**Kick-off: rugged laptop with a carrying handle**

Field service crews work from vans and on sites. Their office laptops break at the corners and fill with drips, and they are awkward to carry with a tool bag. We will build a 14-inch clamshell laptop for them, 60,000 a year.

**Use**
- Shut, it slides into a van shelf slot 390 mm wide, 320 mm deep and 55 mm high, handle included.
- Mass: 3.5 kg at most.
- Carried by its handle in a gloved hand: 22 mm of finger room and a 100 N pull when it is jerked.
- It takes a 100 mm drop onto any corner.
- The lid opens to 135 degrees or more and stays at any angle. Shut, it stays shut until one thumb frees it, with 25 N at most.
- Protection IP52.

**Work**
- Screen with an active area of 310 x 174 mm.
- Letter and number keys spaced 19 mm, within 1 mm.
- The software needs a 15 W processor, which must stay under 100 °C in air of 40 °C.
- Five hours away from power at an average of 10 W. The crew changes the battery without tools; our service desk may use a screwdriver for the data drive.
- Four USB sockets, HDMI, VGA, Ethernet, nine-pin serial and headphones.
- Some sites ban cameras, so the user must be able to blind the camera.
- It runs from the adapters the crews already have: 19.5 V, 65 W, 5.5 mm plug.

**Cost**
$700 a unit from the factory, with at most $90 of that for the case and its mechanical parts.

**Our shop**
We build industrial computers. We have nobody who can lay out a processor with its memory. Our toolroom makes straight slides, but no unscrewing or collapsing cores.

**Design reasoning**

## What the van and the crew ask of it

The slot sets the outside: 390 x 320 x 55 mm with the handle on. At 3.0 kg the machine weighs 29 N, so the 100 N pull is a jerk of 3.4 times its weight. I size the handle for 120 N. A 100 mm drop brings 3.0 x 9.81 x 0.1 = 2.9 J to one corner. Five hours at 10 W is 50 Wh at the load. The lid weighs about 1.0 kg with its centre 115 mm from the hinge axis, so held level it asks 1.0 x 9.81 x 0.115 = 1.1 N m of the hinges.

## Battery and drive in front, board behind

The battery is the thickest thing in the base, at 20.9 mm. Under the mainboard it would raise the shut machine from 47 to about 68 mm, and the slot allows 55. So battery and drive lie side by side under the palm rest, each sliding out through its own side wall. The mainboard fills the rear under the keyboard, and a tongue of it runs forward between the two bays to their connectors.

Six 18650 cells give 65 Wh. Four would give 43 Wh, too little for the shift. The pack's own clip snaps behind the wall and a fingertip frees it. The drive's caddy is held by one screw.

## A rigid handle on the front edge

The rear edge is taken by hinges and sockets. A folding handle would save depth that the slot doesn't ask for, and would add pivots. The rigid handle brings the depth to 286 mm. It leaves 26 mm between grip and front wall, and 25 mm at the latch.

The frame is glass-filled nylon, with a soft grip moulded over it. Inside the grip runs a channel 9.6 mm deep and 13.6 mm high, with a section modulus of about 200 mm³. Taken as a beam hinged at its two screws, it sees 60 N x 164.5 mm / 200 mm³, or about 50 MPa, at 120 N. The conditioned nylon stands about 100 MPa. Each arm ends in an ear on the base's 45-degree corner, with one M4 screw into a cast boss.

## Shells that stay stiff at 1.6 mm

Aluminium is about 30 times as stiff as PC-ABS. A plastic lid back as stiff as the 1.6 mm cast one would be about 5 mm thick and weigh a third more. Magnesium would take a third off the castings, but the mass is already inside 3.5 kg and the $90 for the case isn't there to buy it. Chassis and lid shell are therefore die-cast in A380.

Palm rest and bezel carry little load, so they are moulded in PC-ABS, mostly 2 mm thick. The cost aim also makes me repeat pieces: one bumper serves all four corners, one hinge cover both sides, and one door two bays and two groups of rear sockets.

Rubber cushions the corners. Bumpers stand 2.7 mm out from the base, guards 2 mm out from the lid, and two rear feet reach 1.6 mm past the hinge covers.

## Holding the lid at any angle

Detents hold only at set angles, so the hinge works by friction. A hardened steel band, 1 mm thick and 23 mm wide, is curled to a 3.94 mm bore round a greased 4 mm shaft. I estimate 0.8 N m from each, 1.6 N m against the 1.1 needed. The lid opens to 180 degrees, where its edge meets the hinge covers.

A zinc latch hangs from the lid's front edge. Its barb reaches 1.4 mm under a steel keeper, and 11 degrees of swing moves it 2.2 mm, so it clears. Two rubber pads, squeezed as the lid shuts, take up the latch's 0.2 mm of play.

## Keeping drips out of an open machine

The keyboard lies in a tray moulded into the palm rest, with a spout that drains through the floor. Foam and an adhesive patch close the two openings through which the leads are plugged. The palm rest's edge laps over the chassis rim, so water runs off outside. The buttons stand in rubber boots.

Six doors that fold down to open cover the bays and all sockets but the power inlet. Each turns on a pin in two cast lugs. Half of each pin seat is open downward and half outward, so straight tooling forms it and no drill is needed.

The letter and number keys are spaced 19.05 mm along the rows and 18.5 mm between them, with a 1.5 mm stroke. A slider behind the camera panel covers the lens.

## Getting 15 W out

Without a fan, the 0.08 m² underside would have to run about 19 K above the air at 10 W/(m² K), which is 59 °C on a hot day and too hot on a lap. So a heat pipe carries the heat from a copper plate on the processor to 35 copper fins at the right wall. A 52 mm blower draws air in through the bottom cover.

## Bought parts

We can't lay out a processor with its memory, so I buy a standard COM Express module. Our mainboard takes its signals to the sockets and makes the supplies. Screen, camera, touchpad, drive, cells, blower, heat pipe, key membrane, scissor units and screws are also bought.

## What 60,000 a year asks of the shapes

This number pays for casting and moulding tools. Castings need draft, slides for the side openings, and drilled and tapped holes. No thread is cast or moulded, so no core has to unscrew, and none has to collapse. Large pieces shrink unevenly, so the clearance holes for bezel and palm rest are slots, 0.6 mm longer than wide, pointing to the middle of their pattern. Keeper, cold plate and bottom cover are stamped flat, and foam pieces are die-cut.

## Order of assembly

Keeper and speaker go into the chassis, then mainboard, blower and cooler. The palm rest follows with touchpad, buttons and boots already on it. The lid is built aside, its leads pass through the rear wall, and it is screwed on at the hinges. The leads are plugged through the tray and the bottom hatch, and the keyboard closes the tray. Rear feet, bottom cover, bumpers and handle come next, then battery, drive and doors.

## Check against the brief

- **Slot:** met, 351 x 286 x 47 mm over door tabs, handle and guards.
- **Mass:** met, 3.0 kg.
- **Finger room:** met, 25 mm at the tightest place against 22.
- **100 N pull:** the bar holds by the sum above; the ears are to be tested.
- **Corner drop:** to be tested.
- **Lid angle:** 180 degrees against 135, met. Holding at any angle rests on the estimated friction and is to be tested.
- **Latch:** about 18 N by thumb with friction of 0.2 at the barb; to be tested.
- **IP52:** missed for dust. Doors and vents have no seals, each door has an open slit under its tongue, and the power inlet has no cover. Lock slot, latch well and lamp window are open to the inside too. The drip test is still to be done. Before release the doors need seals that also close their slits, the power inlet a cover, those three openings a closure behind them, and the cooling air a closed duct of its own. No air then sweeps the mainboard, so its temperature must be worked out again, and a dust test must follow.
- **Screen:** met, the 14.0-inch panel shows 310 x 174 mm and the bezel opening is 311 x 176 mm.
- **Key spacing:** met, 19.05 and 18.5 mm lie within 18 to 20.
- **Processor:** estimated at 86 to 93 °C; to be tested. The blower has no duct to the fins, so about half its air returns into the case. The limit is 100 °C, so the sum must be redone with the closed duct before release.
- **Five hours:** 65 Wh less a tenth for conversion gives 5.8 hours; to be tested. A pack worn to 80 % gives 4.7; the buyer must say whether that is allowed.
- **Battery and drive removal:** met.
- **Sockets and camera cover:** the cover is met. The walls have openings for all nine sockets and the power inlet, but neither the sockets nor the inlet are in the model yet, and they must be added to the mainboard.
- **Adapter:** I estimate 41 W at full load and 21 W for charging, 62 W of the 65; to be tested. With only 3 W to spare, the charger must cut its current if the load passes 44 W.
- **Cost:** not costed. Aluminium castings and the repeated pieces serve it. All parts must be priced against the $700 and the case's $90.

Two more weak spots remain. At the front corners the handle's nylon ears stand 0.9 mm further out than the bumpers, so a fall there also strikes the handle. The door tabs stand 0.8 mm further out than the bumpers, so they touch first if the machine lands flat on its side. The bumpers must stand out past the ears, and bumpers and guards past the tabs. The model still has both weak spots, and it still lacks the sockets, the door seals, the power inlet and its cover, the three closures and the closed air duct.

design.py (build123d, millimetres) builds the pieces and their assembly, and ends with product, the parts list, where each made piece names the folder of its shop programs. Its other words: bodies: what moves as one, the first standing still; joins: how the copies of a body hold; joints: a tree, each at 0 in the pose drawn; after: joints that move first; holds_by: the pair that keeps a setting, or hand, or load; stops: copies that meet at the end of a range; springs: their two ends; cables: drawn only; order: each copy with the way it comes from, and how far; show: about six seconds of the product at work; comes_out: pulls right out; bends: pressed aside as the other moves; in_place: wound, tied or threaded where it sits; limbs: a latch, tab or flap that bends as part of its piece; yearly: how many are made in a year; spec: the ratings, loads, sizes and flows of such a product. Part 1 of 3:

FILE: design.py
from functools import cache
from itertools import accumulate
from math import atan, atan2, copysign, degrees, radians, sqrt, tan

from build123d import *


def pair(x, *rest):
    return [(-x, *rest), (x, *rest)]


# Base: x and y from its middle, z from the table
WIDTH, FRONT, REAR, CORNER = 344, -122, 115, 15
UNDER, FLOOR, RIM, WALL, WALL_DRAFT, BEVEL = 3, 5, 31, 2.4, 1.2, 2.5
PALM_UNDER, PALM, SEAM, RIM_BEVEL, OPENING_DEEP = 30, 32, 0.2, 1, 3.1
FRONT_WALL = Plane((0, FRONT, 0), (1, 0, 0), (0, -1, 0))
REAR_WALL = Plane((0, REAR, 0), (-1, 0, 0), (0, 1, 0))
LEFT_WALL = Plane((-WIDTH / 2, 0, 0), (0, -1, 0), (-1, 0, 0))
RIGHT_WALL = Plane((WIDTH / 2, 0, 0), (0, 1, 0), (1, 0, 0))
ACROSS = Plane((0, 0, 0), (0, 0, 1), (-1, 0, 0))  # a section in a wall's frame: x out of the wall, y up
CORNERS = [Pos(x, y) * Rot(0, 0, turn) for x, y, turn in ((WIDTH / 2, REAR, 0), (-WIDTH / 2, REAR, 90), (-WIDTH / 2, FRONT, 180), (WIDTH / 2, FRONT, 270))]
BUMPER_PROUD, BUMPER_TOP, BUMPER_LEG, BUMPER_SCREW, BUMPER_WEB = 2.7, 13.5, 20, (-19, -19), 1.5
SHOULDER, SHOULDER_HEAD = (4, 1.25), 7  # the screw seats on the chassis and squeezes the web by a sixth
REAR_FOOT, REAR_FEET, FOOT_PEG, FOOT_PEGS = (11, 22, 10), pair(143.5, 17.3), (5.8, 3.4), [(0, -7.2), (0, 7.2)]  # they land before the hinges
TOWERS, TOWER_TOP, TOWER_WEB = pair(108, -113.8) + pair(80, -13) + pair(138, 105.5), 16, 2  # palm rest screws
HATCH, HATCH_AT, SPRUE_AT = (190, 54), (-36, 33), (20, -36)
COVER, COVER_AT, COVER_T = (300, 96), (8, 23), 1
COVER_SCREWS, LOW_BOSS = [(x, y) for x in (-137, -45, 45, 92) for y in (-20, 66)] + [(152, 38)], 8
GRILLE_AT, GRILLE_SLOT, GRILLE_PITCH = (57.5, 23.5), (13.4, 1.3), (14.7, 2.6)

# Handle
HANDLE_FRONT, HANDLE_LOW, HANDLE_TOP, HANDLE_WALL, EAR, PANEL_DEEP = -161, 14, 31, 2.8, 3.6, 0.6
GRIP_HALF, GRIP_DEEP, GRIP_SKIN, HANDLE_SCREW_Z = 106, 13, 1.7, 22.5
HANDLE_SEATS = [Plane((s * (WIDTH - CORNER) / 2, FRONT + CORNER / 2, HANDLE_SCREW_Z), (1, s, 0), (s, -1, 0)) for s in (-1, 1)]
LAMPS, LAMP_Y, LAMP, PIPE_Z = (127, 134, 141, 148), -126.5, (5.5, 1.4), (25.6, HANDLE_TOP - 2.5)

BAY_Y, PORT_Y, BAY_DOOR, PORT_DOOR, DOOR_T, DOOR_TOP, DOOR_OPEN = -62, 63, 74, 58, 1.6, 27.8, 90
PIN_Z, PIN_OUT, KNUCKLE, KNUCKLE_R, LUG, LUG_R, DOOR_PIN, RIDGES = 3.7, 0.9, 10, 1.8, 5, 2, (1.5, 20), 0.08
SILL, BAY_TOP, BAY_PLAY = 6.1, 27.3, 0.3
TONGUE, TONGUE_HIGH, TONGUE_SLIT, TONGUE_PRESS = 19, 3, 1.7, 3.4  # about 6 N on the tab free the barb
DOOR_TAB, TAB_OUT, LOOP_Z, LOOP_WALL, LOOP_CATCH = 9, 3.5, 29, 1.2, 1
DOORS = {"Bay door-1": LEFT_WALL.shift_origin((-WIDTH / 2, BAY_Y, 0)), "Bay door-2": RIGHT_WALL.shift_origin((WIDTH / 2, BAY_Y, 0)),
         "Bay door-3": REAR_WALL.shift_origin((-42, REAR, 0)), "Bay door-4": REAR_WALL.shift_origin((42, REAR, 0)),  # rear doors
         "Port door-1": LEFT_WALL.shift_origin((-WIDTH / 2, PORT_Y, 0)), "Port door-2": RIGHT_WALL.shift_origin((WIDTH / 2, PORT_Y, 0))}
# Openings for the plugs of USB-A, HDMI, 3.5 audio, DE-9, VGA, RJ45 and 5.5 power sockets (wide, high, middle over the board)
PLUGS = {"USB": (17, 9, 3.7), "HDMI": (21, 10, 3.6), "audio": (8, 8, 2.5), "serial": (36, 17, 6.3), "VGA": (36, 17, 6.3), "LAN": (16.5, 14, 6.9), "power": (11, 11, 6.5)}
PORTS = [("audio", LEFT_WALL, -86), ("USB", LEFT_WALL, -70), ("HDMI", LEFT_WALL, -48), ("USB", RIGHT_WALL, 48.5), ("USB", RIGHT_WALL, 67), ("power", REAR_WALL, 92),
         ("serial", REAR_WALL, 27), ("LAN", REAR_WALL, 66), ("USB", REAR_WALL, -20), ("VGA", REAR_WALL, -58)]

# Keyboard
WELL, WELL_AT, WELL_BEVEL, TRAY, TRAY_T = (288, 123), (0, 32), 4, 25.2, 1.7
PLATE_T, MEMBRANE_T, SHEET_T, FRAME_TOP = 0.6, 0.3, 0.5, 29.3  # the layers under the caps
SHEET_Z = TRAY + PLATE_T + MEMBRANE_T
FRAME_UNDER = SHEET_Z + SHEET_T
KEYBOARD = (WELL[0] - 2 * WELL_BEVEL - 0.8, WELL[1] - 2 * WELL_BEVEL - 0.8)
UNIT, ROW, KEY_GAP, KEY_UNDER, KEY_TOP, STROKE, PLAY = 19.05, 18.5, 4, 29.2, 31.5, 1.5, 0.2
TAB, CAP_WALL, STUD, DOME_ROOM, SCISSOR_GRIP = 0.9, 1.1, 2.4, 7, 0.04
HOOK, HOOK_Z = 3.5, (FRAME_UNDER + STROKE, FRAME_TOP - 0.6)
TALL, SHORT, NUMBER_ROW, SPAN = 14.5, 9, 66.5, 14.5
F_UNITS, ARROW_UNITS = (SPAN - 2) / 14, (SPAN - 11.25) / 3
ROWS = [(81.5, SHORT, 0, [1, *[F_UNITS] * 14, 1]), (NUMBER_ROW, TALL, 0, [*[1] * 13, 1.5]), (NUMBER_ROW - ROW, TALL, 0, [1.5, *[1] * 13]),
        (NUMBER_ROW - 2 * ROW, TALL, 0, [1.75, *[1] * 11, 1.75]), (NUMBER_ROW - 3 * ROW, TALL, 0, [2.25, *[1] * 10, 2.25]),
        (NUMBER_ROW - 4 * ROW, TALL, 0, [1.25, 1, 1, 1, 5, 1, 1]), (-4.75, SHORT, 11.25, [ARROW_UNITS] * 3), (-17, SHORT, 11.25, [ARROW_UNITS] * 3)]
CAPS = {"Letter key": (1, TALL), "Control key": (1.25, TALL), "Tab key": (1.5, TALL), "Enter key": (1.75, TALL), "Shift key": (2.25, TALL),
        "Space bar": (5, TALL), "Escape key": (1, SHORT), "Function key": (F_UNITS, SHORT), "Arrow key": (ARROW_UNITS, SHORT)}
KEYS = {name: [((start + end - u / 2 - SPAN / 2) * UNIT, y) for y, deep, start, row in ROWS for u, end in zip(row, accumulate(row)) if (u, deep) == size] for name, size in CAPS.items()}
KEY_SCREWS = [(x, -20) for x in (-135, -68, 0, 70)] + [(u * UNIT, NUMBER_ROW - ROW / 2 - 0.5) for u in (-2.75, 1.25)]
TAIL_SLOT, TAIL_AT, SEAL_T, TRAY_SUNK, DOME_PRELOAD = (22, 3), (30, -19), 1, 0.7, 0.3
# With the keyboard off, all leads are plugged through two openings in its tray; a spout drains the tray through the floor
SERVICE, SERVICES, TAIL_SEAL, DRAIN, DRAIN_AT = (50, 16), [(34, -13), (99, 77)], (57, 23), (6, 3), (-110, -19)
PATCH_T = 0.25
# Ribs between the rows carry posts that are staked under the key plate
*RIB_YS, ARROW_GAP = [(a[0] - a[1] / 2 + b[0] + b[1] / 2) / 2 for a, b in [*zip(ROWS[:5], ROWS[1:6]), ROWS[6:]]]
STAKES, POST, STAKE, STAKE_PROUD, STAKE_ROOM = [(66 * i, y) for i in range(-2, 3) for y in RIB_YS] + [(132, ARROW_GAP)], 2.6, 1.8, 0.6, 4.2

# Palm rest
TOUCHPAD, TOUCHPAD_AT, TOUCHPAD_SUNK = (99, 58), (-10.3, -67), 1.1
BUTTON, BUTTONS, CLICK = (48.8, 13.4), [(TOUCHPAD_AT[0] + s * 25.1, -103.2) for s in (-1, 1)], 0.3
POWER, POWER_AT, POWER_HIGH = (10.5, 12), (156.5, 81.5), 15
RECESS, RECESS_DEEP = (16, 9.5), 2
BUTTON_Z, BOOT_T, BOOT_FLANGE = PALM_UNDER - 0.2, 0.8, 1.7  # the tabs stand clear, so that no tolerance holds a switch down

# Inside the base
BOARD_Z, BOARD_T, BOARD_R, MOUTH_IN = 9.5, 1.6, 2, 3.1
BOARD_TOP = BOARD_Z + BOARD_T
BOARD_OUTLINE = [(-163, -4), (-19, -4), (-19, -51), (-24, -51), (-24, -82), (-19, -82), (-19, -97), (65, -97), (65, -4), (88, -4), (88, 39), (168.5, 39), (168.5, 97), (100, 97),
                 (100, 111.5), (5, 111.5), (5, 107), (-5, 107), (-5, 111.5), (-100, 111.5), (-100, 97), (-168.5, 97), (-168.5, 36), (-163, 36)]
BOARD_SCREWS = [(-150, 2), (-146, 84), (-84, 86), (2, 100), (86, 100), (142, 86), (140, 54), (78, 4), (-32, 2), (-12, -90), (50, -92)]
STRIP_Z, STRIP_FRONT = 24, -118.5
STRIP_OUTLINE = [(-73, -110), (116, -110), (116, STRIP_FRONT), (151, STRIP_FRONT), (151, -98.5), (-73, -98.5)]
STRIP_SCREWS, SWITCH_HIGH, LID_SENSOR = [(x, -102.5) for x in (-67.5, 47, 128)], 1.5, (140, -104)
# COM Express Compact module, type 6: 95 x 95 on a stack of 5; its holes, and the middles of its connectors AB and CD
COMPUTER, COMPUTER_AT, STACK, COMPUTER_T = 95, (22, 45), 5, 2
COMPUTER_HOLES, COMPUTER_PLUGS = [(x, y) for x in (-43.5, 43.5) for y in (-32.5, 43.5)], {"AB": (-29.5, 1.5), "CD": (-41.5, 1.5)}
CPU_AT, CPU, CPU_HIGH, PAD_T, PAD_GAP = (35, 38), 27, 1.2, 0.5, 0.4
COLD_Z, COLD, COLD_T, COLD_HOLES = BOARD_TOP + STACK + COMPUTER_T + CPU_HIGH + PAD_GAP, (50, 30), 1, [(x, y) for x in (-20, 20) for y in (-11, 11)]
PIPE_UNDER, PIPE, PIPE_BEND = COLD_Z + COLD_T, (8, 2.5), 18
FINS_X, FIN_LONG, FIN_HIGH, FIN_T, FIN_PITCH, FIN_COUNT = 160.5, 15, 15, 0.2, 1.4, 35
BLOWER_AT, BLOWER, BLOWER_HIGH, INTAKE = (126, 5), 52, 9, 38
BLOWER_EARS, INTAKE_SLOT, INTAKE_SLOTS = [(-30, -10), (-30, 20)], (2.5, 34), [(BLOWER_AT[0] + 4.5 * i, BLOWER_AT[1]) for i in range(-3, 4)]
BATTERY, BATTERY_AT, CASE_WALL, CASE_FLOOR, CELL = (141, 59, 20.9), (-96.5, BAY_Y - 4.5), 1.2, 1.1, (18.5, 65.2)
WELD_RIDGE = (0.38, 0.3, 30)  # the energy director: wide, high, and the lean of its flanks
CLIP_ROOT, CLIP_TIP, CLIP_T, CLIP_HIGH, CLIP_MOUTH, CLIP_PRESS = (-38, 30.7), (-72.4, 33.1), 2.2, 14, 33.5, 3.6  # from the pack's middle; the tip lies 1.8 behind the wall
DRIVE, DRIVE_AT, DRIVE_RAIL, CADDY_T = (100, 69.85, 7), (116, BAY_Y), 11, 0.8  # 2.5-inch drive, SFF-8201
DRIVE_SCREWS, SATA_AT = [(x, y) for x in (-36, 40.6) for y in (-30.86, 30.86)], (4.8, 3.5)  # the connector off the middle and over the underside, SFF-8223
CADDY_SUNK, CADDY_LIP, CADDY_EAR, CADDY_SCREW = 1.8, 9, (8, 6.2), (-39.3, 16.9)  # an ear on the lip is screwed to the wall, and stops the drive
BLADES, BLADE, BLADE_Z = (-8, -4, 0, 4, 8), (0.8, 3.5), 14.5
RADIO_AT, RADIO_HOLES, RADIO_STACK, SPEAKER = (-108, 44), pair(12.1, -23.9), 2, (44, 12, 6)  # PCI Express half mini card, from its socket's pegs
HEADERS = {"display": (104, 80), "camera": (82, 73), "touch": (82, 81), "keyboard": (TAIL_AT[0] + 4, -9), "touchpad": (16, -18), "buttons": (48, -18), "speaker": (42, -78), "blower": (82, 22)}
STRIP_HEADER, BLADE_PINS = (60, -102.5), [(BATTERY_AT[0] + BATTERY[0] / 2 + 6, BATTERY_AT[1] + y) for y in BLADES]
# Holes for the pegs of the sockets (from the middle, behind the mouth) and of the card's socket
PEGS = {"USB": (2, pair(3.4, 11.8)), "LAN": (3.25, pair(6.35, 5.5)), "serial": (3.2, pair(12.5, 11.4)), "VGA": (3.2, pair(12.5, 11.4)), "audio": (1.5, [(0, 3.5), (0, 10.5)])}
CARD_PEG = (RADIO_AT[0] - 12.5, RADIO_AT[1])

# Lid: y along it from the hinge axis, z out of the screen
AXIS_Y, AXIS_Z, OPEN = 117, 40, 87
LID = Pos(0, AXIS_Y, AXIS_Z) * Rot(180 - OPEN, 0, 0)
LID_WIDE, LID_LOW, LID_TOP, LID_CORNER, FACE, LID_RIM, LID_SKIN, LID_DRAFT = 346, -4, 239, 13, 6, 3.4, 1.6, 2
LID_FLOOR, LID_BOSS, BEZEL_UNDER, BEZEL_BOSS, BEZEL_SEAT = LID_SKIN - FACE, 1, 4, 2.7, 3.9
SCREEN, SCREEN_Y, MODULE, MODULE_Y, MODULE_Z = (311, 176), 119.3, (323, 191), 117, (-1.6, 3)
MODULE_TABS, ANTENNA_AT, MAGNET_AT = pair(80, 16.5) + pair(125, 217.5), (65, 226), (LID_SENSOR[0], AXIS_Y - LID_SENSOR[1])
# The screen floats between two foam gaskets, on rubber grommets, clear of the ribs
GASKET_T, GASKET_GAP, RIB_GAP, DAMPER, DAMPER_Z = 1.5, 1, 1.5, (7.4, 5.5, 2.4), 0.2
BEZEL_SCREWS, BEZEL_RECESS, BEZEL_CUP = pair(160.6, 8.5) + pair(160.6, 226.5), 5.9, 8
# Screws from the back draw the bezel's posts down; six of these pass through eyes of the guards
GUARD_EYES, BEZEL_POST, POST_Z, POST_WEB = [[p] for p in pair(166.6, 61)] + [[p, q] for p, q in zip(pair(166.6, 174), pair(108, 232.3))], 5, -2.8, 1.4
BEZEL_POSTS = pair(33, 17) + pair(100, 17) + pair(166.6, 117) + pair(50, 217.5) + [p for eyes in GUARD_EYES for p in eyes]
CHANNEL_DEEP, BACKING_Z = 1.2, 2.5
GUARD_PROUD, GUARD_LIP, GUARD_BACK, GUARD_TONGUE, GUARD_EYE = 2, 1, 10, 11.6, 9
TOP_GUARD, LOW_GUARD = (100.4, 166.7), (138, 68.5)  # where each ends along the edge and up the side
REST_X, REST_Y, REST, REST_SUNK, REST_SQUEEZE = 94, 220.5, (14.6, 8.2), 1, 0.5
PANEL, PANEL_Y, PANEL_T, PANEL_Z, MIC_X = (86.5, 12.6), 221, 1, FACE - 1.1, 26
PANEL_GATE = (1.2, 5)  # the panel is gated under its right end, over a pocket in the bezel
WINDOW, WINDOW_X, LENS_X, SHUTTER, SHUTTER_TRAVEL = (17.6, 8), 1.5, 5.5, (25, 9.8), 9
SHUTTER_X, BUMP, BUMP_FLANK, BUMP_AT = WINDOW_X + WINDOW[0] / 2, 0.6, 30, (1.5 - SHUTTER[0], SHUTTER[1] / 2)

# Hinges: a steel band curled tight round each shaft, packed with molybdenum grease; each holds about 0.8 N m
HINGE_X, HINGE_WIDE, NOTCH_Y, HOOD_R = 118.7, 37.4, 6, 5
SHAFT, SHAFT_END, SHAFT_HEAD, BAND_WIDE, BAND_T, BAND_GRIP, BAND_LOW, HUB, HUB_CORE = 4, 3.6, (5.5, 1.2), 23, 1, 0.06, -20, (7.6, 8), 3
BAND_HOLES, NOTCH_OUT = pair(6.5, -14.5), HINGE_X + HINGE_WIDE / 2 + 0.6
LEAF_SCREWS, LEAF_T = [(x, 14.5) for x in (116, 132, 148)], 2
HARNESS_X, HARNESS_Z, GROMMET, GROMMET_BORE = HINGE_X - 15.2, 25.5, 7, 4.5

# Latch, in the lid's frame
LATCH_WIDE, LATCH_IN, LATCH_T, LATCH_END, PIVOT, PIVOT_R, RELEASE = 45.4, 236.7, 3, 17, (234.5, 1), 2.2, 11
BARB_WIDE, BARB_Z, BARB_TIP, LATCH_PIN = 33, 12.4, 235, (2, 20)
SPRING_X, SPRING_Z, SPRING_OUT, SPRING_WIRE, SPRING_FROM, SPRING_SEAT = 12.5, -2.4, 3.4, 0.4, 228.5, 0.8
BRACKET_SCREWS, KEEPER_SCREWS, KEEPER_Z, KEEPER_T = pair(19.5, 230.5), pair(12, -114.2), AXIS_Z - BARB_Z + 0.2, 1

DRAFT, ROOT_R = 0.6, 0.6
GATE_ROOM = 0.6  # for a gate's vestige
PITCH = {2: 0.4, 2.5: 0.45, 3: 0.5, 4: 0.7}
CLEAR = {2: 2.4, 2.5: 2.9, 3: 3.4}
SLOT_RUN, CORE_DRAFT = 0.6, 2  # holes that lie far apart are slots, for the scatter of shrinkage
INSERTS = {2: (3, 3), 2.5: (3.5, 4)}


# Sketches and features that the pieces share
def rects(w, d, at=((0, 0),), r=0, turn=0):
    with BuildSketch() as sketch, Locations(*at):
        RectangleRounded(w, d, r, rotation=turn) if r else Rectangle(w, d, rotation=turn)
    return sketch.sketch


def between(x0, x1, y0, y1, r=0):
    return rects(abs(x1 - x0), abs(y1 - y0), [((x0 + x1) / 2, (y0 + y1) / 2)], r)


def discs(d, at=((0, 0),)):
    with BuildSketch() as sketch, Locations(*at):
        Circle(d / 2)
    return sketch.sketch


def slots(d, at, middle):
    """Clearance holes, drawn out along the line to their pattern's middle."""
    return Sketch() + [rects(d + SLOT_RUN, d, [(x, y)], d / 2 - 0.2, degrees(atan2(y - middle[1], x - middle[0]))) for x, y in at]


def polygon(points, r=0):
    clockwise = sum(a[0] * b[1] - b[0] * a[1] for a, b in zip(points, points[1:] + points[:1])) < 0
    with BuildSketch() as sketch:
        Polygon(*points[::-1 if clockwise else 1], align=None)
        if r:
            fillet(sketch.vertices(), r)
    return sketch.sketch


def octagon(wide, y0, y1, corner, inset=0, r=3):
    x, y0, y1, c = wide / 2 - inset, y0 + inset, y1 - inset, corner - inset * (2 - sqrt(2))
    return polygon([(x - c, y0), (x, y0 + c), (x, y1 - c), (x - c, y1), (c - x, y1), (-x, y1 - c), (-x, y0 + c), (c - x, y0)], r)


def pad(sketch, z0, z1, taper=0, on=Plane.XY, mode=Mode.ADD):
    """Extrudes a sketch from z0 to z1 over a plane; it narrows on the way by the taper."""
    prisms = [Solid.extrude(face, (0, 0, z1 - z0)) for face in sketch.faces()]
    if taper:
        prisms = [p.draft(p.faces().sort_by(Axis.Z)[1:-1], Plane.XY, taper if z1 > z0 else -taper) for p in prisms]
    add([on.offset(z0) * p for p in prisms], mode=mode)


def pocket(sketch, z0, z1, taper=0, on=Plane.XY):
    pad(sketch, z0, z1, taper, on, Mode.SUBTRACT)


def level(part, z):
    return part.edges().filter_by_position(Axis.Z, z - 0.001, z + 0.001).filter_by(Plane.XY)


def shifted(spots, by):
    return [(x + by[0], y + by[1]) for x, y in spots]


def tapped(size, deep, spots, z, on=Plane.XY):
    """Tapped holes that enter a plane at height z, drilled 1.6 pitches past the thread."""
    return [{"at": tuple(on.from_local_coords((*p, z))), "along": tuple(-on.z_dir), "d": size - PITCH[size], "depth": deep + 1.6 * PITCH[size], "tap": size, "tap_depth": deep} for p in spots]


def drill(holes):
    with BuildPart() as drills:
        for h in holes:
            r, wide, deep = h.get("ream", h["d"]) / 2, h.get("tap", h.get("ream", h["d"])) / 2, h.get("tap_depth", h["depth"] / 2)
            profile = polygon([(0, 0), (wide, 0), (wide, deep), *[(r, deep)] * (wide > r), (r, h["depth"]), (0, h["depth"] + 0.6 * r)])
            add(Plane(h["at"], z_dir=h["along"]) * Solid.revolve((Plane.XZ * profile).face(), 360, Axis.Z))
    add(drills.part, mode=Mode.SUBTRACT)


def drilled(casting, holes):
    with BuildPart() as part:
        add(casting)
        drill(holes)
    return part.part


def base_outline(inset=0, r=3):
    return octagon(WIDTH, FRONT, REAR, CORNER, inset, r)


def palm_outline(gap):
    return octagon(WIDTH - 2 * (WALL + gap), FRONT + WALL + gap, REAR - WALL - gap, CORNER - 2 * (WALL + SEAM), r=2)


def lid_outline(inset=0, r=3):
    return octagon(LID_WIDE, LID_LOW, LID_TOP, LID_CORNER, inset, r)


def hinge_notches(grow=0):
    return rects(2 * (NOTCH_OUT - HINGE_X + grow), 20, pair(HINGE_X, NOTCH_Y + grow - 10), 1 + grow)


# Base
def battery_mouth():
    """Keyed to the pack, with a notch for its clip and a hollow for the fingertip."""
    x, half, high = BAY_Y - BATTERY_AT[1], BATTERY[1] / 2 + BAY_PLAY, SILL + BATTERY[2] - CASE_FLOOR
    return (between(x - half, x + half, SILL, BAY_TOP, 0.8) + between(x - CLIP_MOUTH, x, high - CLIP_HIGH - BAY_PLAY, BAY_TOP, 0.8)
            + rects(14, CLIP_HIGH - 5, [(x - CLIP_MOUTH, high - CLIP_HIGH / 2)], 2))


def drive_mouth():
    """Level with the rails, but for the screws' heads."""
    half = DRIVE[1] / 2 + BAY_PLAY
    return between(-half, half, DRIVE_RAIL, BAY_TOP, BAY_PLAY) + rects(7, 2.6, pair(DRIVE_SCREWS[1][1], DRIVE_RAIL), 0.8)

def wall_openings():
    """Each opening through the chassis wall, as its plane and sketch."""
    doors = list(DOORS.values())
    grille = [(GRILLE_AT[0] + i * GRILLE_PITCH[0], GRILLE_AT[1] + (j - 1.5) * GRILLE_PITCH[1]) for i in (-1, 0, 1) for j in range(4)]
    return [(FRONT_WALL, rects(*GRILLE_SLOT, grille, 0.5)), (FRONT_WALL, rects(LATCH_WIDE + 1, 12, [(0, 28.3)], 1)),
            (FRONT_WALL, between(LAMPS[0] - 3.3, LAMPS[-1] + 3.3, PIPE_Z[0] - 0.4, PIPE_Z[1] + 0.4, 0.5)),
            (RIGHT_WALL, rects(3, FIN_HIGH - 2, [(BLOWER_AT[1] + 5 * i, PIPE_UNDER - FIN_HIGH / 2) for i in range(-4, 5)], 1)),  # exhaust
            (REAR_WALL, discs(GROMMET, pair(HARNESS_X, HARNESS_Z)) + rects(7, 3, [(-88, 20)], 1)),  # holes for the harness and a lock slot (7 x 3)
            (doors[0], battery_mouth()), (doors[1], drive_mouth()),
            *[(wall, rects(*PLUGS[kind][:2], [(x, BOARD_TOP + PLUGS[kind][2])], 1.5)) for kind, wall, x in PORTS]]


BUMPER_SCREWS = [tuple((corner * Pos(*BUMPER_SCREW)).position)[:2] for corner in CORNERS]
BLOWER_SCREWS = shifted(BLOWER_EARS, BLOWER_AT)
HINGE_SCREWS = [p for x in (-HINGE_X, HINGE_X) for p in shifted(BAND_HOLES, (x, AXIS_Z))]
HINGE_PAD = AXIS_Y + (SHAFT - BAND_GRIP) / 2 - REAR
LUG_END, PIN_SEAT, DRIVE_WALL = KNUCKLE / 2 + PLAY + LUG, (DOOR_PIN[0] + PLAY) / 2, DOORS["Bay door-2"]
CHASSIS_HOLES = [*tapped(2.5, 4.2, BOARD_SCREWS + BLOWER_SCREWS, BOARD_Z), *tapped(2.5, 5.6, KEEPER_SCREWS, KEEPER_Z),
                 *tapped(2.5, 6, [(x, -y) for x, y in COVER_SCREWS + BUMPER_SCREWS], -UNDER, Plane.XY.rotated((180, 0, 0))),
                 *tapped(3, 8.5, HINGE_SCREWS, HINGE_PAD, REAR_WALL), *tapped(2.5, 5.3, REAR_FEET, 0, REAR_WALL), *tapped(2.5, 6, [CADDY_SCREW], -CADDY_SUNK, DRIVE_WALL),
                 *[h for seat in HANDLE_SEATS for h in tapped(4, 11, [(0, 0)], 0, seat)]]


def floor_openings():
    """The hatch, the blower's intake, the way for the tray's spout and the latch well's drain"""
    return rects(*HATCH, [HATCH_AT], 5) + discs(INTAKE, [BLOWER_AT]) + discs(DRAIN[0] + SLOT_RUN, [DRAIN_AT]) + discs(3, [(0, FRONT + 5)])


def pin_slots():
    """Seen from below: in each lug's inner half, the pin's seat is open downward."""
    return rects(LUG / 2, 2 * PIN_SEAT, pair(LUG_END - 0.75 * LUG, PIN_OUT))


def loop_window():
    """Seen from below."""
    return between(LOOP_WALL - DOOR_TAB, -0.8 - LOOP_WALL, 0, TAB_OUT - LOOP_WALL)


def door_fittings():
    """Cast on the wall: the keeper loop, and two lugs whose seats, half open downward and half outward, close round the pin with no drilling."""
    with BuildPart() as part:
        pad(discs(2 * LUG_R, [(PIN_OUT, PIN_Z)]) + between(-1 - BEVEL, PIN_OUT, PIN_Z - LUG_R, UNDER + 1) + between(-1, PIN_OUT, UNDER, PIN_Z + LUG_R), LUG_END - LUG, LUG_END, on=ACROSS)
        draft(part.faces().filter_by(Axis.X) + part.faces().sort_by(Axis.Z)[:1], Plane.XZ.offset(-PIN_Z - LUG_R), CORE_DRAFT)
        mirror(about=Plane.YZ)
        pocket(pin_slots(), -PIN_Z - PIN_SEAT, 0, -CORE_DRAFT, Plane.XZ)
        pocket(rects(LUG / 2, 2 * PIN_SEAT, pair(LUG_END - LUG / 4, PIN_Z)), PIN_OUT - PIN_SEAT, PIN_OUT + PIN_SEAT)
        pocket(rects(LUG / 2, 2 * PIN_Z, pair(LUG_END - 0.75 * LUG, -PIN_SEAT)) + rects(LUG / 2, 2 * PIN_Z, pair(LUG_END - LUG / 4, PIN_Z)), PIN_OUT + PIN_SEAT, TAB_OUT)
        pad(between(-DOOR_TAB, -0.8, LOOP_Z, RIM), -RIM_BEVEL, TAB_OUT)
        pocket(loop_window(), -LOOP_Z, -PALM, -CORE_DRAFT, Plane.XZ)
    return part.part


@cache
def chassis_casting():
    with BuildPart() as part:
        pad(base_outline(), UNDER, RIM)
        chamfer(level(part, RIM), RIM_BEVEL)
        chamfer(level(part, UNDER), BEVEL)
        pocket(base_outline(WALL, 1.5), RIM, FLOOR, WALL_DRAFT)
        fillet(level(part, FLOOR), ROOT_R)
        pocket(palm_outline(-0.1), PALM_UNDER, PALM)
        # ledges under the palm rest
        ledges = pair(WIDTH / 2 - 3.2, -21.8) + pair(WIDTH / 2 - 3.2, 32.5) + [(-WIDTH / 2 + 3.2, 5), (-85, FRONT + 3.2), (90, FRONT + 3.2), (0, REAR - 3.2)]
        pad(discs(4, ledges), FLOOR, PALM_UNDER, 1)
        # bosses and towers
        pad(discs(6.5, BOARD_SCREWS + BLOWER_SCREWS), FLOOR, BOARD_Z, 3)
        pad(discs(6.5, COVER_SCREWS + BUMPER_SCREWS), FLOOR, LOW_BOSS, 3)
        pad(discs(15, [SPRUE_AT]), UNDER, PIN_Z - LUG_R, 3)  # the sprue is cut off here
        pad(discs(10.4, TOWERS), FLOOR, TOWER_TOP, 2)
        pad(rects(7, 4, [(x, FRONT + 3.5 if y < 0 else REAR - 3.5) for x, y in TOWERS if abs(y) > 50]), FLOOR, TOWER_TOP, 2)
        pocket(discs(6.8, TOWERS), UNDER, TOWER_TOP - TOWER_WEB, CORE_DRAFT)
        pocket(slots(CLEAR[2.5], TOWERS, (0, 0)), TOWER_TOP, TOWER_TOP - TOWER_WEB, -CORE_DRAFT)
        for seat in HANDLE_SEATS:
            pad(rects(8.8, 8.8, [tuple(seat.offset(-4.8).origin)[:2]], 1.5, 45), FLOOR, HANDLE_SCREW_Z + 4.5, 1)
        pad(discs(4.5, BUTTONS), FLOOR, STRIP_Z, 2)  # posts under the click switches
        # hinge pads, tied to the floor by ribs; beside each, a shroud that meets the hinge cover round the harness
        pad(discs(7.4, HINGE_SCREWS), 0, HINGE_PAD, 3, REAR_WALL)
        pad(rects(6.5, 6.5, [(x, REAR - 4.2) for x, _ in HINGE_SCREWS], 1) + rects(2.8, 14, [(x, REAR - 8) for x, _ in HINGE_SCREWS], 1), FLOOR, PALM_UNDER - 0.5, 1.5)
        pad(rects(1.6, 11.8, pair(HARNESS_X - 5.2, 24.1)) + rects(10, 1.6, pair(HARNESS_X - 1, 19)), 0, 6.5, 1.5, REAR_WALL)
        pad(rects(6.5, 7, [(x, REAR - 4.5) for x, _ in REAR_FEET], 1), FLOOR, REAR_FEET[0][1] + 3.5, 1.5)
        pad(rects(*FOOT_PEG, [p for foot in REAR_FEET for p in shifted(FOOT_PEGS, foot)], 1), 0, 2.5, 3, REAR_WALL)
        # latch well, with the keeper's bosses right behind the barb
        side, back = LATCH_WIDE / 2 + 2, KEEPER_SCREWS[0][1]
        pad(rects(2 * side + 2.6, 2.6, [(0, back + 1)], 0.8) + rects(2.6, back - FRONT, pair(side, (FRONT + back) / 2 + 1)), FLOOR, KEEPER_Z, 1)
        pad(discs(6.4, KEEPER_SCREWS), FLOOR, KEEPER_Z, 1)
        # rails and guides run on from the mouths of the battery and drive bays; two posts stop the battery
        for (x, y), (long, wide, _), rail, guide in ((BATTERY_AT, BATTERY, SILL, 11), (DRIVE_AT, DRIVE, DRIVE_RAIL, 14)):
            ends = (x - copysign(long / 2 - 10, x), copysign(WIDTH / 2 - 1, x))
            for s in (-1, 1):
                pad(between(*ends, y + s * 19, y + s * 21), FLOOR, rail, 2)
                pad(between(*ends, y + s * (wide / 2 + BAY_PLAY), y + s * (wide / 2 + BAY_PLAY + 2)), FLOOR, guide, 2)
        pad(rects(4.5, 8, shifted([(BATTERY[0] / 2 + 2.15, s * 22) for s in (-1, 1)], BATTERY_AT), 1), FLOOR, 18, 1)
        pad(rects(9, 6.6, [(WIDTH / 2 - 5.5, BAY_Y + CADDY_SCREW[0])], 1), FLOOR, CADDY_SCREW[1] + 4, 1.5)
        pocket(rects(CADDY_EAR[0] + 1.4, CADDY_EAR[1] + 0.6, [CADDY_SCREW], 0.5), 0, -CADDY_SUNK, on=DRIVE_WALL)
        pocket(floor_openings(), FLOOR, UNDER, CORE_DRAFT)
        for wall, opening in wall_openings():
            pocket(opening, 0, -OPENING_DEEP, on=wall)
        pocket(polygon([(FRONT, 20.5), (FRONT + 1.8, 22.3), (FRONT, 22.3)]), -LATCH_WIDE / 2 + 0.5, LATCH_WIDE / 2 - 0.5, on=Plane.YZ)
        add([door * door_fittings() for door in DOORS.values()])
    return part.part


def make_chassis():
    return drilled(chassis_casting(), CHASSIS_HOLES)


def make_bottom_cover():
    with BuildPart() as part:
        pad(rects(*COVER, [COVER_AT], 5), 0, COVER_T)
        pocket(discs(CLEAR[2.5], COVER_SCREWS) + discs(7, TOWERS[2:4]) + discs(DRAIN[0], [DRAIN_AT]) + rects(*INTAKE_SLOT, INTAKE_SLOTS, 1.2), 0, COVER_T)
    return part.part


def bumper_seat():
    with BuildPart() as part:
        pad(polygon([(0, -60), (0, -CORNER), (-CORNER, 0), (-60, 0), (-60, -60)]), BUMPER_TOP + 1, UNDER, DRAFT)
        chamfer(level(part, UNDER), BEVEL - 0.1)
    return Pos(0.1, 0.1) * part.part


def make_bumper():
    """About the base's corner, which lies toward +x and +y."""
    out, c = BUMPER_PROUD, CORNER - BUMPER_PROUD * (sqrt(2) - 1)
    with BuildPart() as part:
        pad(polygon([(out, -BUMPER_LEG), (out, -c), (-c, out), (-BUMPER_LEG, out), (-38, -15), (-15, -38)], 2), BUMPER_TOP, UNDER - BUMPER_WEB, 1)
        chamfer(level(part, BUMPER_TOP), 1)
        for way, reach in (((1, 0, 0), out), ((0, 1, 0), out), ((1, 1, 0), out - CORNER / sqrt(2))):
            split(bisect_by=Plane(Vector(way).normalized() * reach + (0, 0, FLOOR), z_dir=Vector(way).normalized() + (0, 0, -1)), keep=Keep.BOTTOM)
        pad(rects(20, 16, [BUMPER_SCREW], 4, -45), UNDER - BUMPER_WEB, 0, 20)
        add(bumper_seat(), mode=Mode.SUBTRACT)
        pocket(discs(SHOULDER_HEAD + 0.8, [BUMPER_SCREW]), 0, UNDER - BUMPER_WEB)
        pocket(discs(SHOULDER[0] + 0.1, [BUMPER_SCREW]), 0, UNDER)
    return part.part


def make_rear_foot():
    with BuildPart() as part:
        pad(rects(*REAR_FOOT[:2], r=2.5), 0, REAR_FOOT[2], 1)
        chamfer(level(part, REAR_FOOT[2]), 0.6)
        pocket(rects(*FOOT_PEG, FOOT_PEGS, 1), 0, REAR_FOOT[2] - 3, 1)
        pocket(discs(SHOULDER_HEAD + 0.8), REAR_FOOT[2], BUMPER_WEB, 1)
        pocket(discs(SHOULDER[0] + 0.1), 0, BUMPER_WEB)
    return part.part


EAR_OUT, EAR_END, GRIP_REAR = EAR / sqrt(2), (WIDTH / 2 - 1.2, FRONT + CORNER - 1.2), HANDLE_FRONT + GRIP_DEEP
ARM = [(GRIP_HALF - GRIP_DEEP, GRIP_REAR), (GRIP_HALF, HANDLE_FRONT), (WIDTH / 2 + 2 * EAR_OUT + HANDLE_FRONT - FRONT - CORNER, HANDLE_FRONT),
       (EAR_END[0] + EAR_OUT, EAR_END[1] - EAR_OUT), EAR_END, (WIDTH / 2 - CORNER, FRONT), (GRIP_HALF - GRIP_DEEP + FRONT - GRIP_REAR, FRONT)]


def pipe_room():
    return between(LAMPS[0] - 3.2, LAMPS[-1] + 3.2, FRONT + 3, FRONT - 7.5)


def lamp_slits(grow=0):
    return rects(LAMP[0] + grow, LAMP[1] + grow, [(x, LAMP_Y) for x in LAMPS], 0.4, 45)


@cache
def make_handle_frame():
    middle, bar, seat = HANDLE_FRONT + GRIP_DEEP / 2, GRIP_DEEP / 2 - GRIP_SKIN, HANDLE_SEATS[1]
    with BuildPart() as part:
        with BuildSketch(mode=Mode.PRIVATE) as outline:
            add(polygon(ARM))
            fillet(outline.vertices().sort_by_distance(ARM[2])[0], 4)
        pad(outline.sketch, HANDLE_LOW, HANDLE_TOP, DRAFT)
        chamfer(level(part, HANDLE_TOP).sort_by_distance((*ARM[2], HANDLE_TOP))[0], 1.5)
        pocket(polygon([(-1, 0), (3.5, 0), (-1, -2.2)]), -40, 5, on=Plane((*ARM[0], HANDLE_TOP), (1, -1, 0), (-1, -1, 0)))  # inner facet
        pocket(between(-60, 6.5, -6, 5.6, 0.8), EAR, EAR - PANEL_DEEP, on=seat)
        with Locations(seat.offset(EAR - PANEL_DEEP)):
            CounterSinkHole(2.25, 3.8, EAR, 90)
        # the bar inside the grip is a channel, and the arm is hollow from below
        pad(between(-5, GRIP_HALF, middle - bar, middle + bar), HANDLE_LOW + GRIP_SKIN, HANDLE_TOP - GRIP_SKIN, DRAFT)
        end = GRIP_HALF - GRIP_DEEP / 2
        pocket(polygon([(-9, middle - 1.8), (end + 1.8, middle - 1.8), (end - 1.8, middle + 1.8), (-9, middle + 1.8)]), HANDLE_LOW + GRIP_SKIN, HANDLE_TOP - GRIP_SKIN - HANDLE_WALL, DRAFT)
        with BuildSketch(mode=Mode.PRIVATE) as room:
            add(polygon([*ARM[:3], (ARM[2][0] + FRONT - HANDLE_FRONT, FRONT), ARM[-1]]))
            offset(amount=-HANDLE_WALL, kind=Kind.INTERSECTION)
            add(between(114, 116, HANDLE_FRONT, FRONT), mode=Mode.SUBTRACT)
        pocket(room.sketch, HANDLE_LOW, PIPE_Z[1], DRAFT)
        split(bisect_by=Plane.YZ)
        mirror(about=Plane.YZ)
        pocket(pipe_room(), HANDLE_LOW, PIPE_Z[1], DRAFT)
        pocket(lamp_slits(0.2), PIPE_Z[1], HANDLE_TOP)
    return part.part


def grip_outside():
    with BuildPart() as part:
        pad(between(-GRIP_HALF - 10, GRIP_HALF + 10, HANDLE_FRONT, GRIP_REAR), HANDLE_LOW, HANDLE_TOP, DRAFT)
        fillet(level(part, HANDLE_TOP), 2)
        for s in (-1, 1):
            pocket(polygon([(s * (ARM[0][0] - 5), GRIP_REAR + 5), (s * (GRIP_HALF + 5), HANDLE_FRONT - 5), (s * 130, HANDLE_FRONT - 5), (s * 130, GRIP_REAR + 5)]), HANDLE_LOW, HANDLE_TOP, DRAFT)
    return part.part


def make_grip():
    with BuildPart() as part:
        add(grip_outside())
        add(make_handle_frame(), mode=Mode.SUBTRACT)
    return part.part


def make_light_pipe():
    """A finger reaches through the wall to each lamp"""
    start, end = STRIP_FRONT - 0.5, LAMP_Y - 2.6
    with BuildPart() as part:
        pad(between(LAMPS[0] - 2.6, LAMPS[-1] + 2.6, start, end), *PIPE_Z)
        chamfer(level(part, PIPE_Z[0]).sort_by(Axis.Y)[0], 2)  # mirror face
        for left, right in zip(LAMPS, LAMPS[1:]):
            pocket(between(left + 2.6, right - 2.6, start, LAMP_Y), *PIPE_Z)
        pad(lamp_slits(), PIPE_Z[1], HANDLE_TOP)
    return part.part


def door_barb():
    """In section: its ramp starts below the loop's lip."""
    out, top = TAB_OUT - LOOP_WALL - PLAY, LOOP_Z + LOOP_CATCH
    return polygon([(0.1, DOOR_TOP - 2), (out, DOOR_TOP - 2), (out, top), (out - 0.4, top), (0.1, LOOP_Z - 0.3)])


def make_door(wide):
    """x along the wall, y up, z out of the wall."""
    out, low = 0.1 + DOOR_T, DOOR_TOP - TONGUE_HIGH
    with BuildPart() as part:
        pad(between(-wide / 2, wide / 2, PIN_Z + 1, DOOR_TOP, 1.5) - rects(LUG + 2 * PLAY, 2 * (LUG_R + PLAY), pair(LUG_END - LUG / 2, PIN_Z)), 0.1, out)
        # a ribbed tongue along the upper edge carries the barb, and beside it the tab that a finger presses down
        pocket(between(-DOOR_TAB - 1.2, TONGUE, low - TONGUE_SLIT, low) + between(-DOOR_TAB - 1.2, -DOOR_TAB, low, DOOR_TOP), 0, out)
        pad(between(-DOOR_TAB, TONGUE + 4, low, DOOR_TOP), out, out + 1.4)
        pad(between(0, DOOR_TAB, DOOR_TOP - 2, RIM, 0.5), 0.1, TAB_OUT)
        pad(door_barb(), 0.8 + LOOP_WALL + 0.3, DOOR_TAB - LOOP_WALL - 0.3, on=ACROSS)
        # the knuckle's heel meets the chassis's bevel when the door is open
        reach = (UNDER + BEVEL + PIN_OUT - PIN_Z) / sqrt(2)
        heel = Pos(PIN_OUT, PIN_Z) * Rot(0, 0, 135 + DOOR_OPEN) * between(0, reach, 0, reach)
        neck = polygon([(0.1, PIN_Z), (PIN_OUT + KNUCKLE_R, PIN_Z), (out, PIN_Z + 9), (0.1, PIN_Z + 9)])
        pad(discs(2 * KNUCKLE_R, [(PIN_OUT, PIN_Z)]) + neck + heel, -KNUCKLE / 2, KNUCKLE / 2, on=ACROSS)
        pocket(discs(DOOR_PIN[0], [(PIN_OUT, PIN_Z)]), -KNUCKLE / 2, KNUCKLE / 2, on=ACROSS)
    return part.part


def make_bay_door():
    return make_door(BAY_DOOR)


def make_port_door():
    return make_door(PORT_DOOR)


def make_keeper():
    with BuildPart() as part:
        pad(between(-BARB_WIDE / 2 - 1.5, BARB_WIDE / 2 + 1.5, FRONT + WALL + SEAM, KEEPER_SCREWS[0][1] + 3, 0.8), 0, KEEPER_T)
        pocket(discs(CLEAR[2.5], KEEPER_SCREWS), 0, KEEPER_T)
    return part.part


RECESSES = pair(REST_X, AXIS_Y - REST_Y)

@cache
def make_palm_rest():
    inner = [size - 2 * WELL_BEVEL for size in WELL]
    slope = 56
    with BuildPart() as part:
        pad(palm_outline(SEAM), PALM_UNDER, RIM)
        # its edge laps over the rim, so that drips run off outside
        pad(octagon(WIDTH - 2 * RIM_BEVEL, FRONT + RIM_BEVEL, REAR - RIM_BEVEL, CORNER - 2 * RIM_BEVEL, r=2), RIM, PALM)
        pocket(rects(LATCH_WIDE + 1, 2 * (WALL + SEAM), [(0, FRONT)]), RIM, PALM)
        chamfer(level(part, PALM), 0.4)
        # the keyboard's tray and its spout
        pad(discs(DRAIN[0], [DRAIN_AT]), TRAY, UNDER + 0.5, DRAFT)
        pad(rects(WELL[0] + 1, WELL[1] + 1, [WELL_AT], 7), PALM_UNDER, PALM_UNDER - 2, slope)
        pad(rects(inner[0] + 3.4, inner[1] + 3.4, [WELL_AT], 4), PALM_UNDER, TRAY - TRAY_T, 1)
        pad(discs(6, KEY_SCREWS), TRAY - TRAY_T, TRAY - 4.7, 1)
        # bosses, and ribs that hold the battery, the drive and the heat pipe down
        for spot in TOWERS:
            pad(discs(7.2, [spot]), TRAY - 1 if abs(spot[1]) < 50 else PALM_UNDER, TOWER_TOP, DRAFT)
            pocket(discs(3.5, [spot]), TOWER_TOP, TOWER_TOP + 4)
            pocket(discs(3.2, [spot]), TOWER_TOP + 4, TRAY - 1.2 if abs(spot[1]) < 50 else PALM_UNDER + 0.4, DRAFT)
        pad(discs(7, STRIP_SCREWS), PALM_UNDER, STRIP_Z + BOARD_T, DRAFT)
        pad(rects(BATTERY[0] - 45, 1.2, shifted([(-18, -18), (-18, 18)], BATTERY_AT)), PALM_UNDER, SILL + BATTERY[2] + 2 * PLAY, DRAFT)
        pad(rects(DRIVE[0], 1.4, shifted([(2, -20), (2, 20)], DRIVE_AT)), PALM_UNDER, DRIVE_RAIL + CADDY_T + DRIVE[2] + 2 * PLAY, DRAFT)
        pocket(polygon([(WIDTH / 2 - 24, DRIVE_RAIL + DRIVE[2]), (WIDTH / 2, DRIVE_RAIL + DRIVE[2]), (WIDTH / 2, PALM_UNDER)]), -BAY_Y - 21, -BAY_Y + 21, on=Plane.XZ)  # lead-in
        pad(rects(1.6, 20, [(FINS_X, BLOWER_AT[1] - 8)]), PALM_UNDER, PIPE_UNDER + PIPE[1] + 2 * PLAY, DRAFT)
        pad(rects(TOUCHPAD[0] + 2, TOUCHPAD[1], shifted([(0, 2)], TOUCHPAD_AT), 2), PALM_UNDER, PALM_UNDER - TOUCHPAD_SUNK)
        pad(rects(RECESS[0] + 3, RECESS[1] + 3, RECESSES, 4), PALM_UNDER, PALM - RECESS_DEEP - 1.5)
        pocket(rects(*WELL, [WELL_AT], 6.5), PALM, FRAME_TOP, slope)
        pocket(rects(*inner, [WELL_AT], 2.5), FRAME_TOP + 0.2, TRAY, 1)
        pocket(rects(*RECESS, RECESSES, 2.8), PALM, PALM - RECESS_DEEP, 5)
        pocket(rects(TOUCHPAD[0] + 0.6, TOUCHPAD[1] + 0.6, [TOUCHPAD_AT], 2), PALM, PALM - TOUCHPAD_SUNK)
        windows = rects(BUTTON[0] + 2 * PLAY, BUTTON[1] + 2 * PLAY, BUTTONS, 1.7) + rects(POWER[0] + 2 * PLAY, POWER[1] + 2 * PLAY, [POWER_AT], 1.7)
        pocket(windows + rects(24, 12, shifted([(28, 0)], TOUCHPAD_AT), 2), PALM_UNDER - TOUCHPAD_SUNK, PALM)
        pocket(rects(*SERVICE, SERVICES, 1), TRAY - TRAY_T, TRAY)
        pocket(discs(DRAIN[1], [DRAIN_AT]), UNDER, TRAY, DRAFT)
        gutter = rects(DRAIN[1] + 1, 8.4, shifted([(0, -2.2)], DRAIN_AT), 1.5)
        pocket(rects(TAIL_SEAL[0] + 0.6, TAIL_SEAL[1] + 0.6, SERVICES, 2) + discs(STAKE_ROOM, STAKES) + gutter, TRAY, TRAY - TRAY_SUNK)
        pocket(discs(INSERTS[2][0], KEY_SCREWS), TRAY, TRAY - 3.7)
        pocket(discs(INSERTS[2.5][0], STRIP_SCREWS), STRIP_Z + BOARD_T, PALM_UNDER + 0.2)
    return part.part


def make_button(w, d, rise, stud):
    """A hollow cap whose three tabs lie under z = 0 and keep it in its window. It stands on its boot by these alone, so that the floor is free to bend."""
    with BuildPart() as part:
        pad(rects(w, d, r=1.5), 0, rise, 1)
        fillet(level(part, rise), 0.6)
        pad(rects(2 * TAB, 4, [(w / 2, 0)]) + rects(2 * TAB, 2, [(-w / 2, -3.5), (-w / 2, 3.5)]), -TAB, 0)
        pocket(rects(w - 2 * CAP_WALL, d - 2 * CAP_WALL, r=0.5), 0, rise - CAP_WALL, 1)
        pad(discs(STUD), rise - CAP_WALL, stud, DRAFT)
    return part.part


def make_pad_button():
    return make_button(*BUTTON, PALM - BUTTON_Z - 0.2, STRIP_Z + BOARD_T + SWITCH_HIGH - BUTTON_Z)


def make_power_button():
    return make_button(*POWER, PALM - BUTTON_Z, BOARD_TOP + POWER_HIGH - BUTTON_Z)


def make_boot(w, d, studs):
    """A rubber tray of 50 Shore A under the palm rest: it carries the buttons level, grips their studs and keeps drips off the switches"""
    w, d, floor = w + 2 * (TAB + GATE_ROOM), d + 2 * PLAY, BUTTON_Z - TAB - PALM_UNDER
    with BuildPart() as part:
        pad(rects(w + 2 * BOOT_FLANGE, d + 2 * BOOT_FLANGE, r=2), 0, -BOOT_T)
        pad(rects(w + 2 * BOOT_T, d + 2 * BOOT_T, r=1.5), 0, floor - BOOT_T)
        pocket(rects(w, d, r=1), 0, floor)
        pocket(discs(STUD - 0.2, studs), floor, floor - BOOT_T)
    return part.part


def make_pad_boot():
    apart = BUTTONS[1][0] - BUTTONS[0][0]
    return make_boot(apart + BUTTON[0], BUTTON[1], pair(apart / 2, 0))


def make_power_boot():
    return make_boot(*POWER, [(0, 0)])


# Keyboard
def cap_size(name):
    return CAPS[name][0] * UNIT - KEY_GAP, CAPS[name][1]


def hooks(name, spots=((0, 0),), grow=0):
    return rects(CAP_WALL + TAB + 2 * grow, HOOK + 2 * grow, [p for spot in spots for p in shifted(pair((cap_size(name)[0] + TAB - CAP_WALL) / 2, 0), spot)])


def make_key(name):
    """Its stud bears on the dome, which lifts its two hooks against the frame."""
    w, d = cap_size(name)
    with BuildPart() as part:
        pad(rects(w, d, r=1.5), KEY_UNDER, KEY_TOP, 1)
        fillet(level(part, KEY_TOP), 0.6)
        pocket(rects(w - 2 * CAP_WALL, d - 2 * CAP_WALL, r=0.5), KEY_UNDER, KEY_TOP - CAP_WALL, 1)
        pad(discs(STUD), KEY_TOP - CAP_WALL, KEY_UNDER)
        pad(hooks(name), *HOOK_Z)
        pad(rects(CAP_WALL, HOOK, pair((w - CAP_WALL) / 2, 0)), HOOK_Z[1], KEY_UNDER)
    return part.part


def make_scissor(name):
    """A bought unit whose crossed arms, with a stabiliser wire under a wide key, clip into the cap and keep it level
    It is drawn folded flat, as it lies when the cap ends its stroke on it; its pins and clips are left out"""
    w, d = (size + 2 * PLAY + SCISSOR_GRIP for size in cap_size(name))
    with BuildPart() as part:
        pad(octagon(w, -d / 2, d / 2, 2, r=0) - hooks(name, grow=PLAY) - rects(DOME_ROOM, DOME_ROOM), FRAME_UNDER, KEY_UNDER - STROKE)
    return part.part


def key_screw_holes():
    """Those along the front are slots."""
    return slots(CLEAR[2], KEY_SCREWS[:4], (KEY_SCREWS[1][0] / 2, KEY_SCREWS[1][1])) + discs(CLEAR[2], KEY_SCREWS[4:])


def make_key_frame():
    """The studs are drawn as moulded; a hot tool spreads each to a head of 3 x 0.2 under the key plate"""
    with BuildPart() as part:
        pad(rects(*KEYBOARD, [WELL_AT], 2.3), FRAME_TOP, FRAME_UNDER, DRAFT)
        pad(discs(4.3, KEY_SCREWS) + discs(POST, STAKES), FRAME_UNDER, TRAY + PLATE_T)
        pad(discs(STAKE, STAKES), TRAY + PLATE_T, TRAY - STAKE_PROUD)
        pocket(key_screw_holes(), TRAY, FRAME_TOP)
        windows = [rects(*(size + 2 * PLAY for size in cap_size(name)), spots, 1.5 + PLAY) for name, spots in KEYS.items()]
        pocket(Sketch() + windows, FRAME_UNDER, FRAME_TOP)
        pocket(Sketch() + [hooks(name, spots, PLAY) for name, spots in KEYS.items()], FRAME_UNDER, HOOK_Z[1])
    return part.part


def make_key_plate():
    near, far = [p for p in STAKES if abs(p[0]) < 100], [p for p in STAKES if abs(p[0]) > 100]
    with BuildPart() as part:
        pad(rects(*KEYBOARD, [WELL_AT], 2.3), 0, PLATE_T)
        pocket(key_screw_holes() + discs(STAKE + 2 * PLAY, near) + slots(STAKE + 2 * PLAY, far, WELL_AT) + rects(*TAIL_SLOT, [TAIL_AT], 1.4), 0, PLATE_T)
    return part.part


def make_tail_seal():
    with BuildPart() as part:
        pad(rects(*TAIL_SEAL, r=1.7), 0, SEAL_T)
        pocket(rects(*SERVICE, r=1), 0, SEAL_T)
    return part.part


def make_service_patch():
    """Self-adhesive film: it shuts the tray's rear opening, where no screw is near to squeeze a seal"""
    return make_block(*TAIL_SEAL, PATCH_T, 1.7)


def make_film(thick):
    with BuildPart() as part:
        pad(rects(*KEYBOARD, [WELL_AT], 2.3), 0, thick)
        pocket(discs(4.8, KEY_SCREWS) + discs(POST + 0.6, STAKES), 0, thick)
    return part.part


def make_membrane():
    return make_film(MEMBRANE_T)


ALL_KEYS = [spot for spots in KEYS.values() for spot in spots]


@cache
def make_dome_sheet():
    """30 Shore A: a dome buckles at about 0.6 N, and its pip closes the membrane's contact before the stroke ends."""
    top = KEY_UNDER + DOME_PRELOAD - SHEET_Z
    dome = Solid.revolve((Plane.XZ * polygon([(0, STROKE), (0.8, STROKE), (1.5, 2.4), (2.6, 0), (3.3, 0), (3.3, SHEET_T), (2.9, SHEET_T), (1.6, top), (0, top)])).face(), 360, Axis.Z)
    with BuildPart() as part:
        add(make_film(SHEET_T))
        pocket(discs(6, ALL_KEYS), 0, SHEET_T)
        with Locations(*ALL_KEYS):
            add(dome)
    return part.part


# Boards, cooler, battery and drive
def behind_mouth(wall, x, behind):
    return tuple(wall.from_local_coords((x, 0, -MOUTH_IN - behind)))[:2]


COMPUTER_SCREWS, RADIO_SCREWS, PLUG_LEGS = shifted(COMPUTER_HOLES, COMPUTER_AT), shifted(RADIO_HOLES, RADIO_AT), shifted([(0, -11.5), (0, 11.5)], BLADE_PINS[2])


def make_mainboard():
    with BuildPart() as part:
        pad(polygon(BOARD_OUTLINE, BOARD_R), 0, BOARD_T)
        pocket(discs(2.7, BOARD_SCREWS) + discs(3.7, COMPUTER_SCREWS) + discs(3.2, RADIO_SCREWS) + discs(1.7, BLADE_PINS + PLUG_LEGS) + discs(1.6, [CARD_PEG]), 0, BOARD_T)
        for kind, wall, x in PORTS:
            if kind in PEGS:
                d, pegs = PEGS[kind]
                pocket(discs(d, [behind_mouth(wall, x + aside, behind) for aside, behind in pegs]), 0, BOARD_T)
    return part.part


def make_button_board():
    with BuildPart() as part:
        pad(polygon(STRIP_OUTLINE, BOARD_R), 0, BOARD_T)
        pocket(discs(2.7, STRIP_SCREWS), 0, BOARD_T)
    return part.part


def make_block(w, d, h, r=0):
    with BuildPart() as part:
        pad(rects(w, d, r=r), 0, h)
    return part.part


COLD_POSTS = shifted(COLD_HOLES, (CPU_AT[0] - COMPUTER_AT[0], CPU_AT[1] - COMPUTER_AT[1]))


def make_processor():
    """The computer module with its mated connectors, its chip, and four posts for the cold plate."""
    top = STACK + COMPUTER_T
    with BuildPart() as part:
        pad(rects(COMPUTER, COMPUTER) - discs(2.7, COMPUTER_HOLES), STACK, top)
        pad(rects(6, 58, COMPUTER_PLUGS.values()), 0, STACK)
        pad(rects(CPU, CPU, [(CPU_AT[0] - COMPUTER_AT[0], CPU_AT[1] - COMPUTER_AT[1])]), top, top + CPU_HIGH)
        pad(discs(4.4, COLD_POSTS), top, COLD_Z - BOARD_TOP)
        pocket(discs(2, COLD_POSTS), STACK, COLD_Z - BOARD_TOP)
    return part.part


def make_radio_card():
    """It hangs under the board, from its socket."""
    with BuildPart() as part:
        pad(rects(30, 9), 0, -4)
        pad(between(-15, 15, -26.8, 0) - discs(2.6, RADIO_HOLES), -RADIO_STACK, -RADIO_STACK - 1)
        pad(between(-12, 12, -20, -6), -RADIO_STACK - 1, -RADIO_STACK - 2.4)
    return part.part
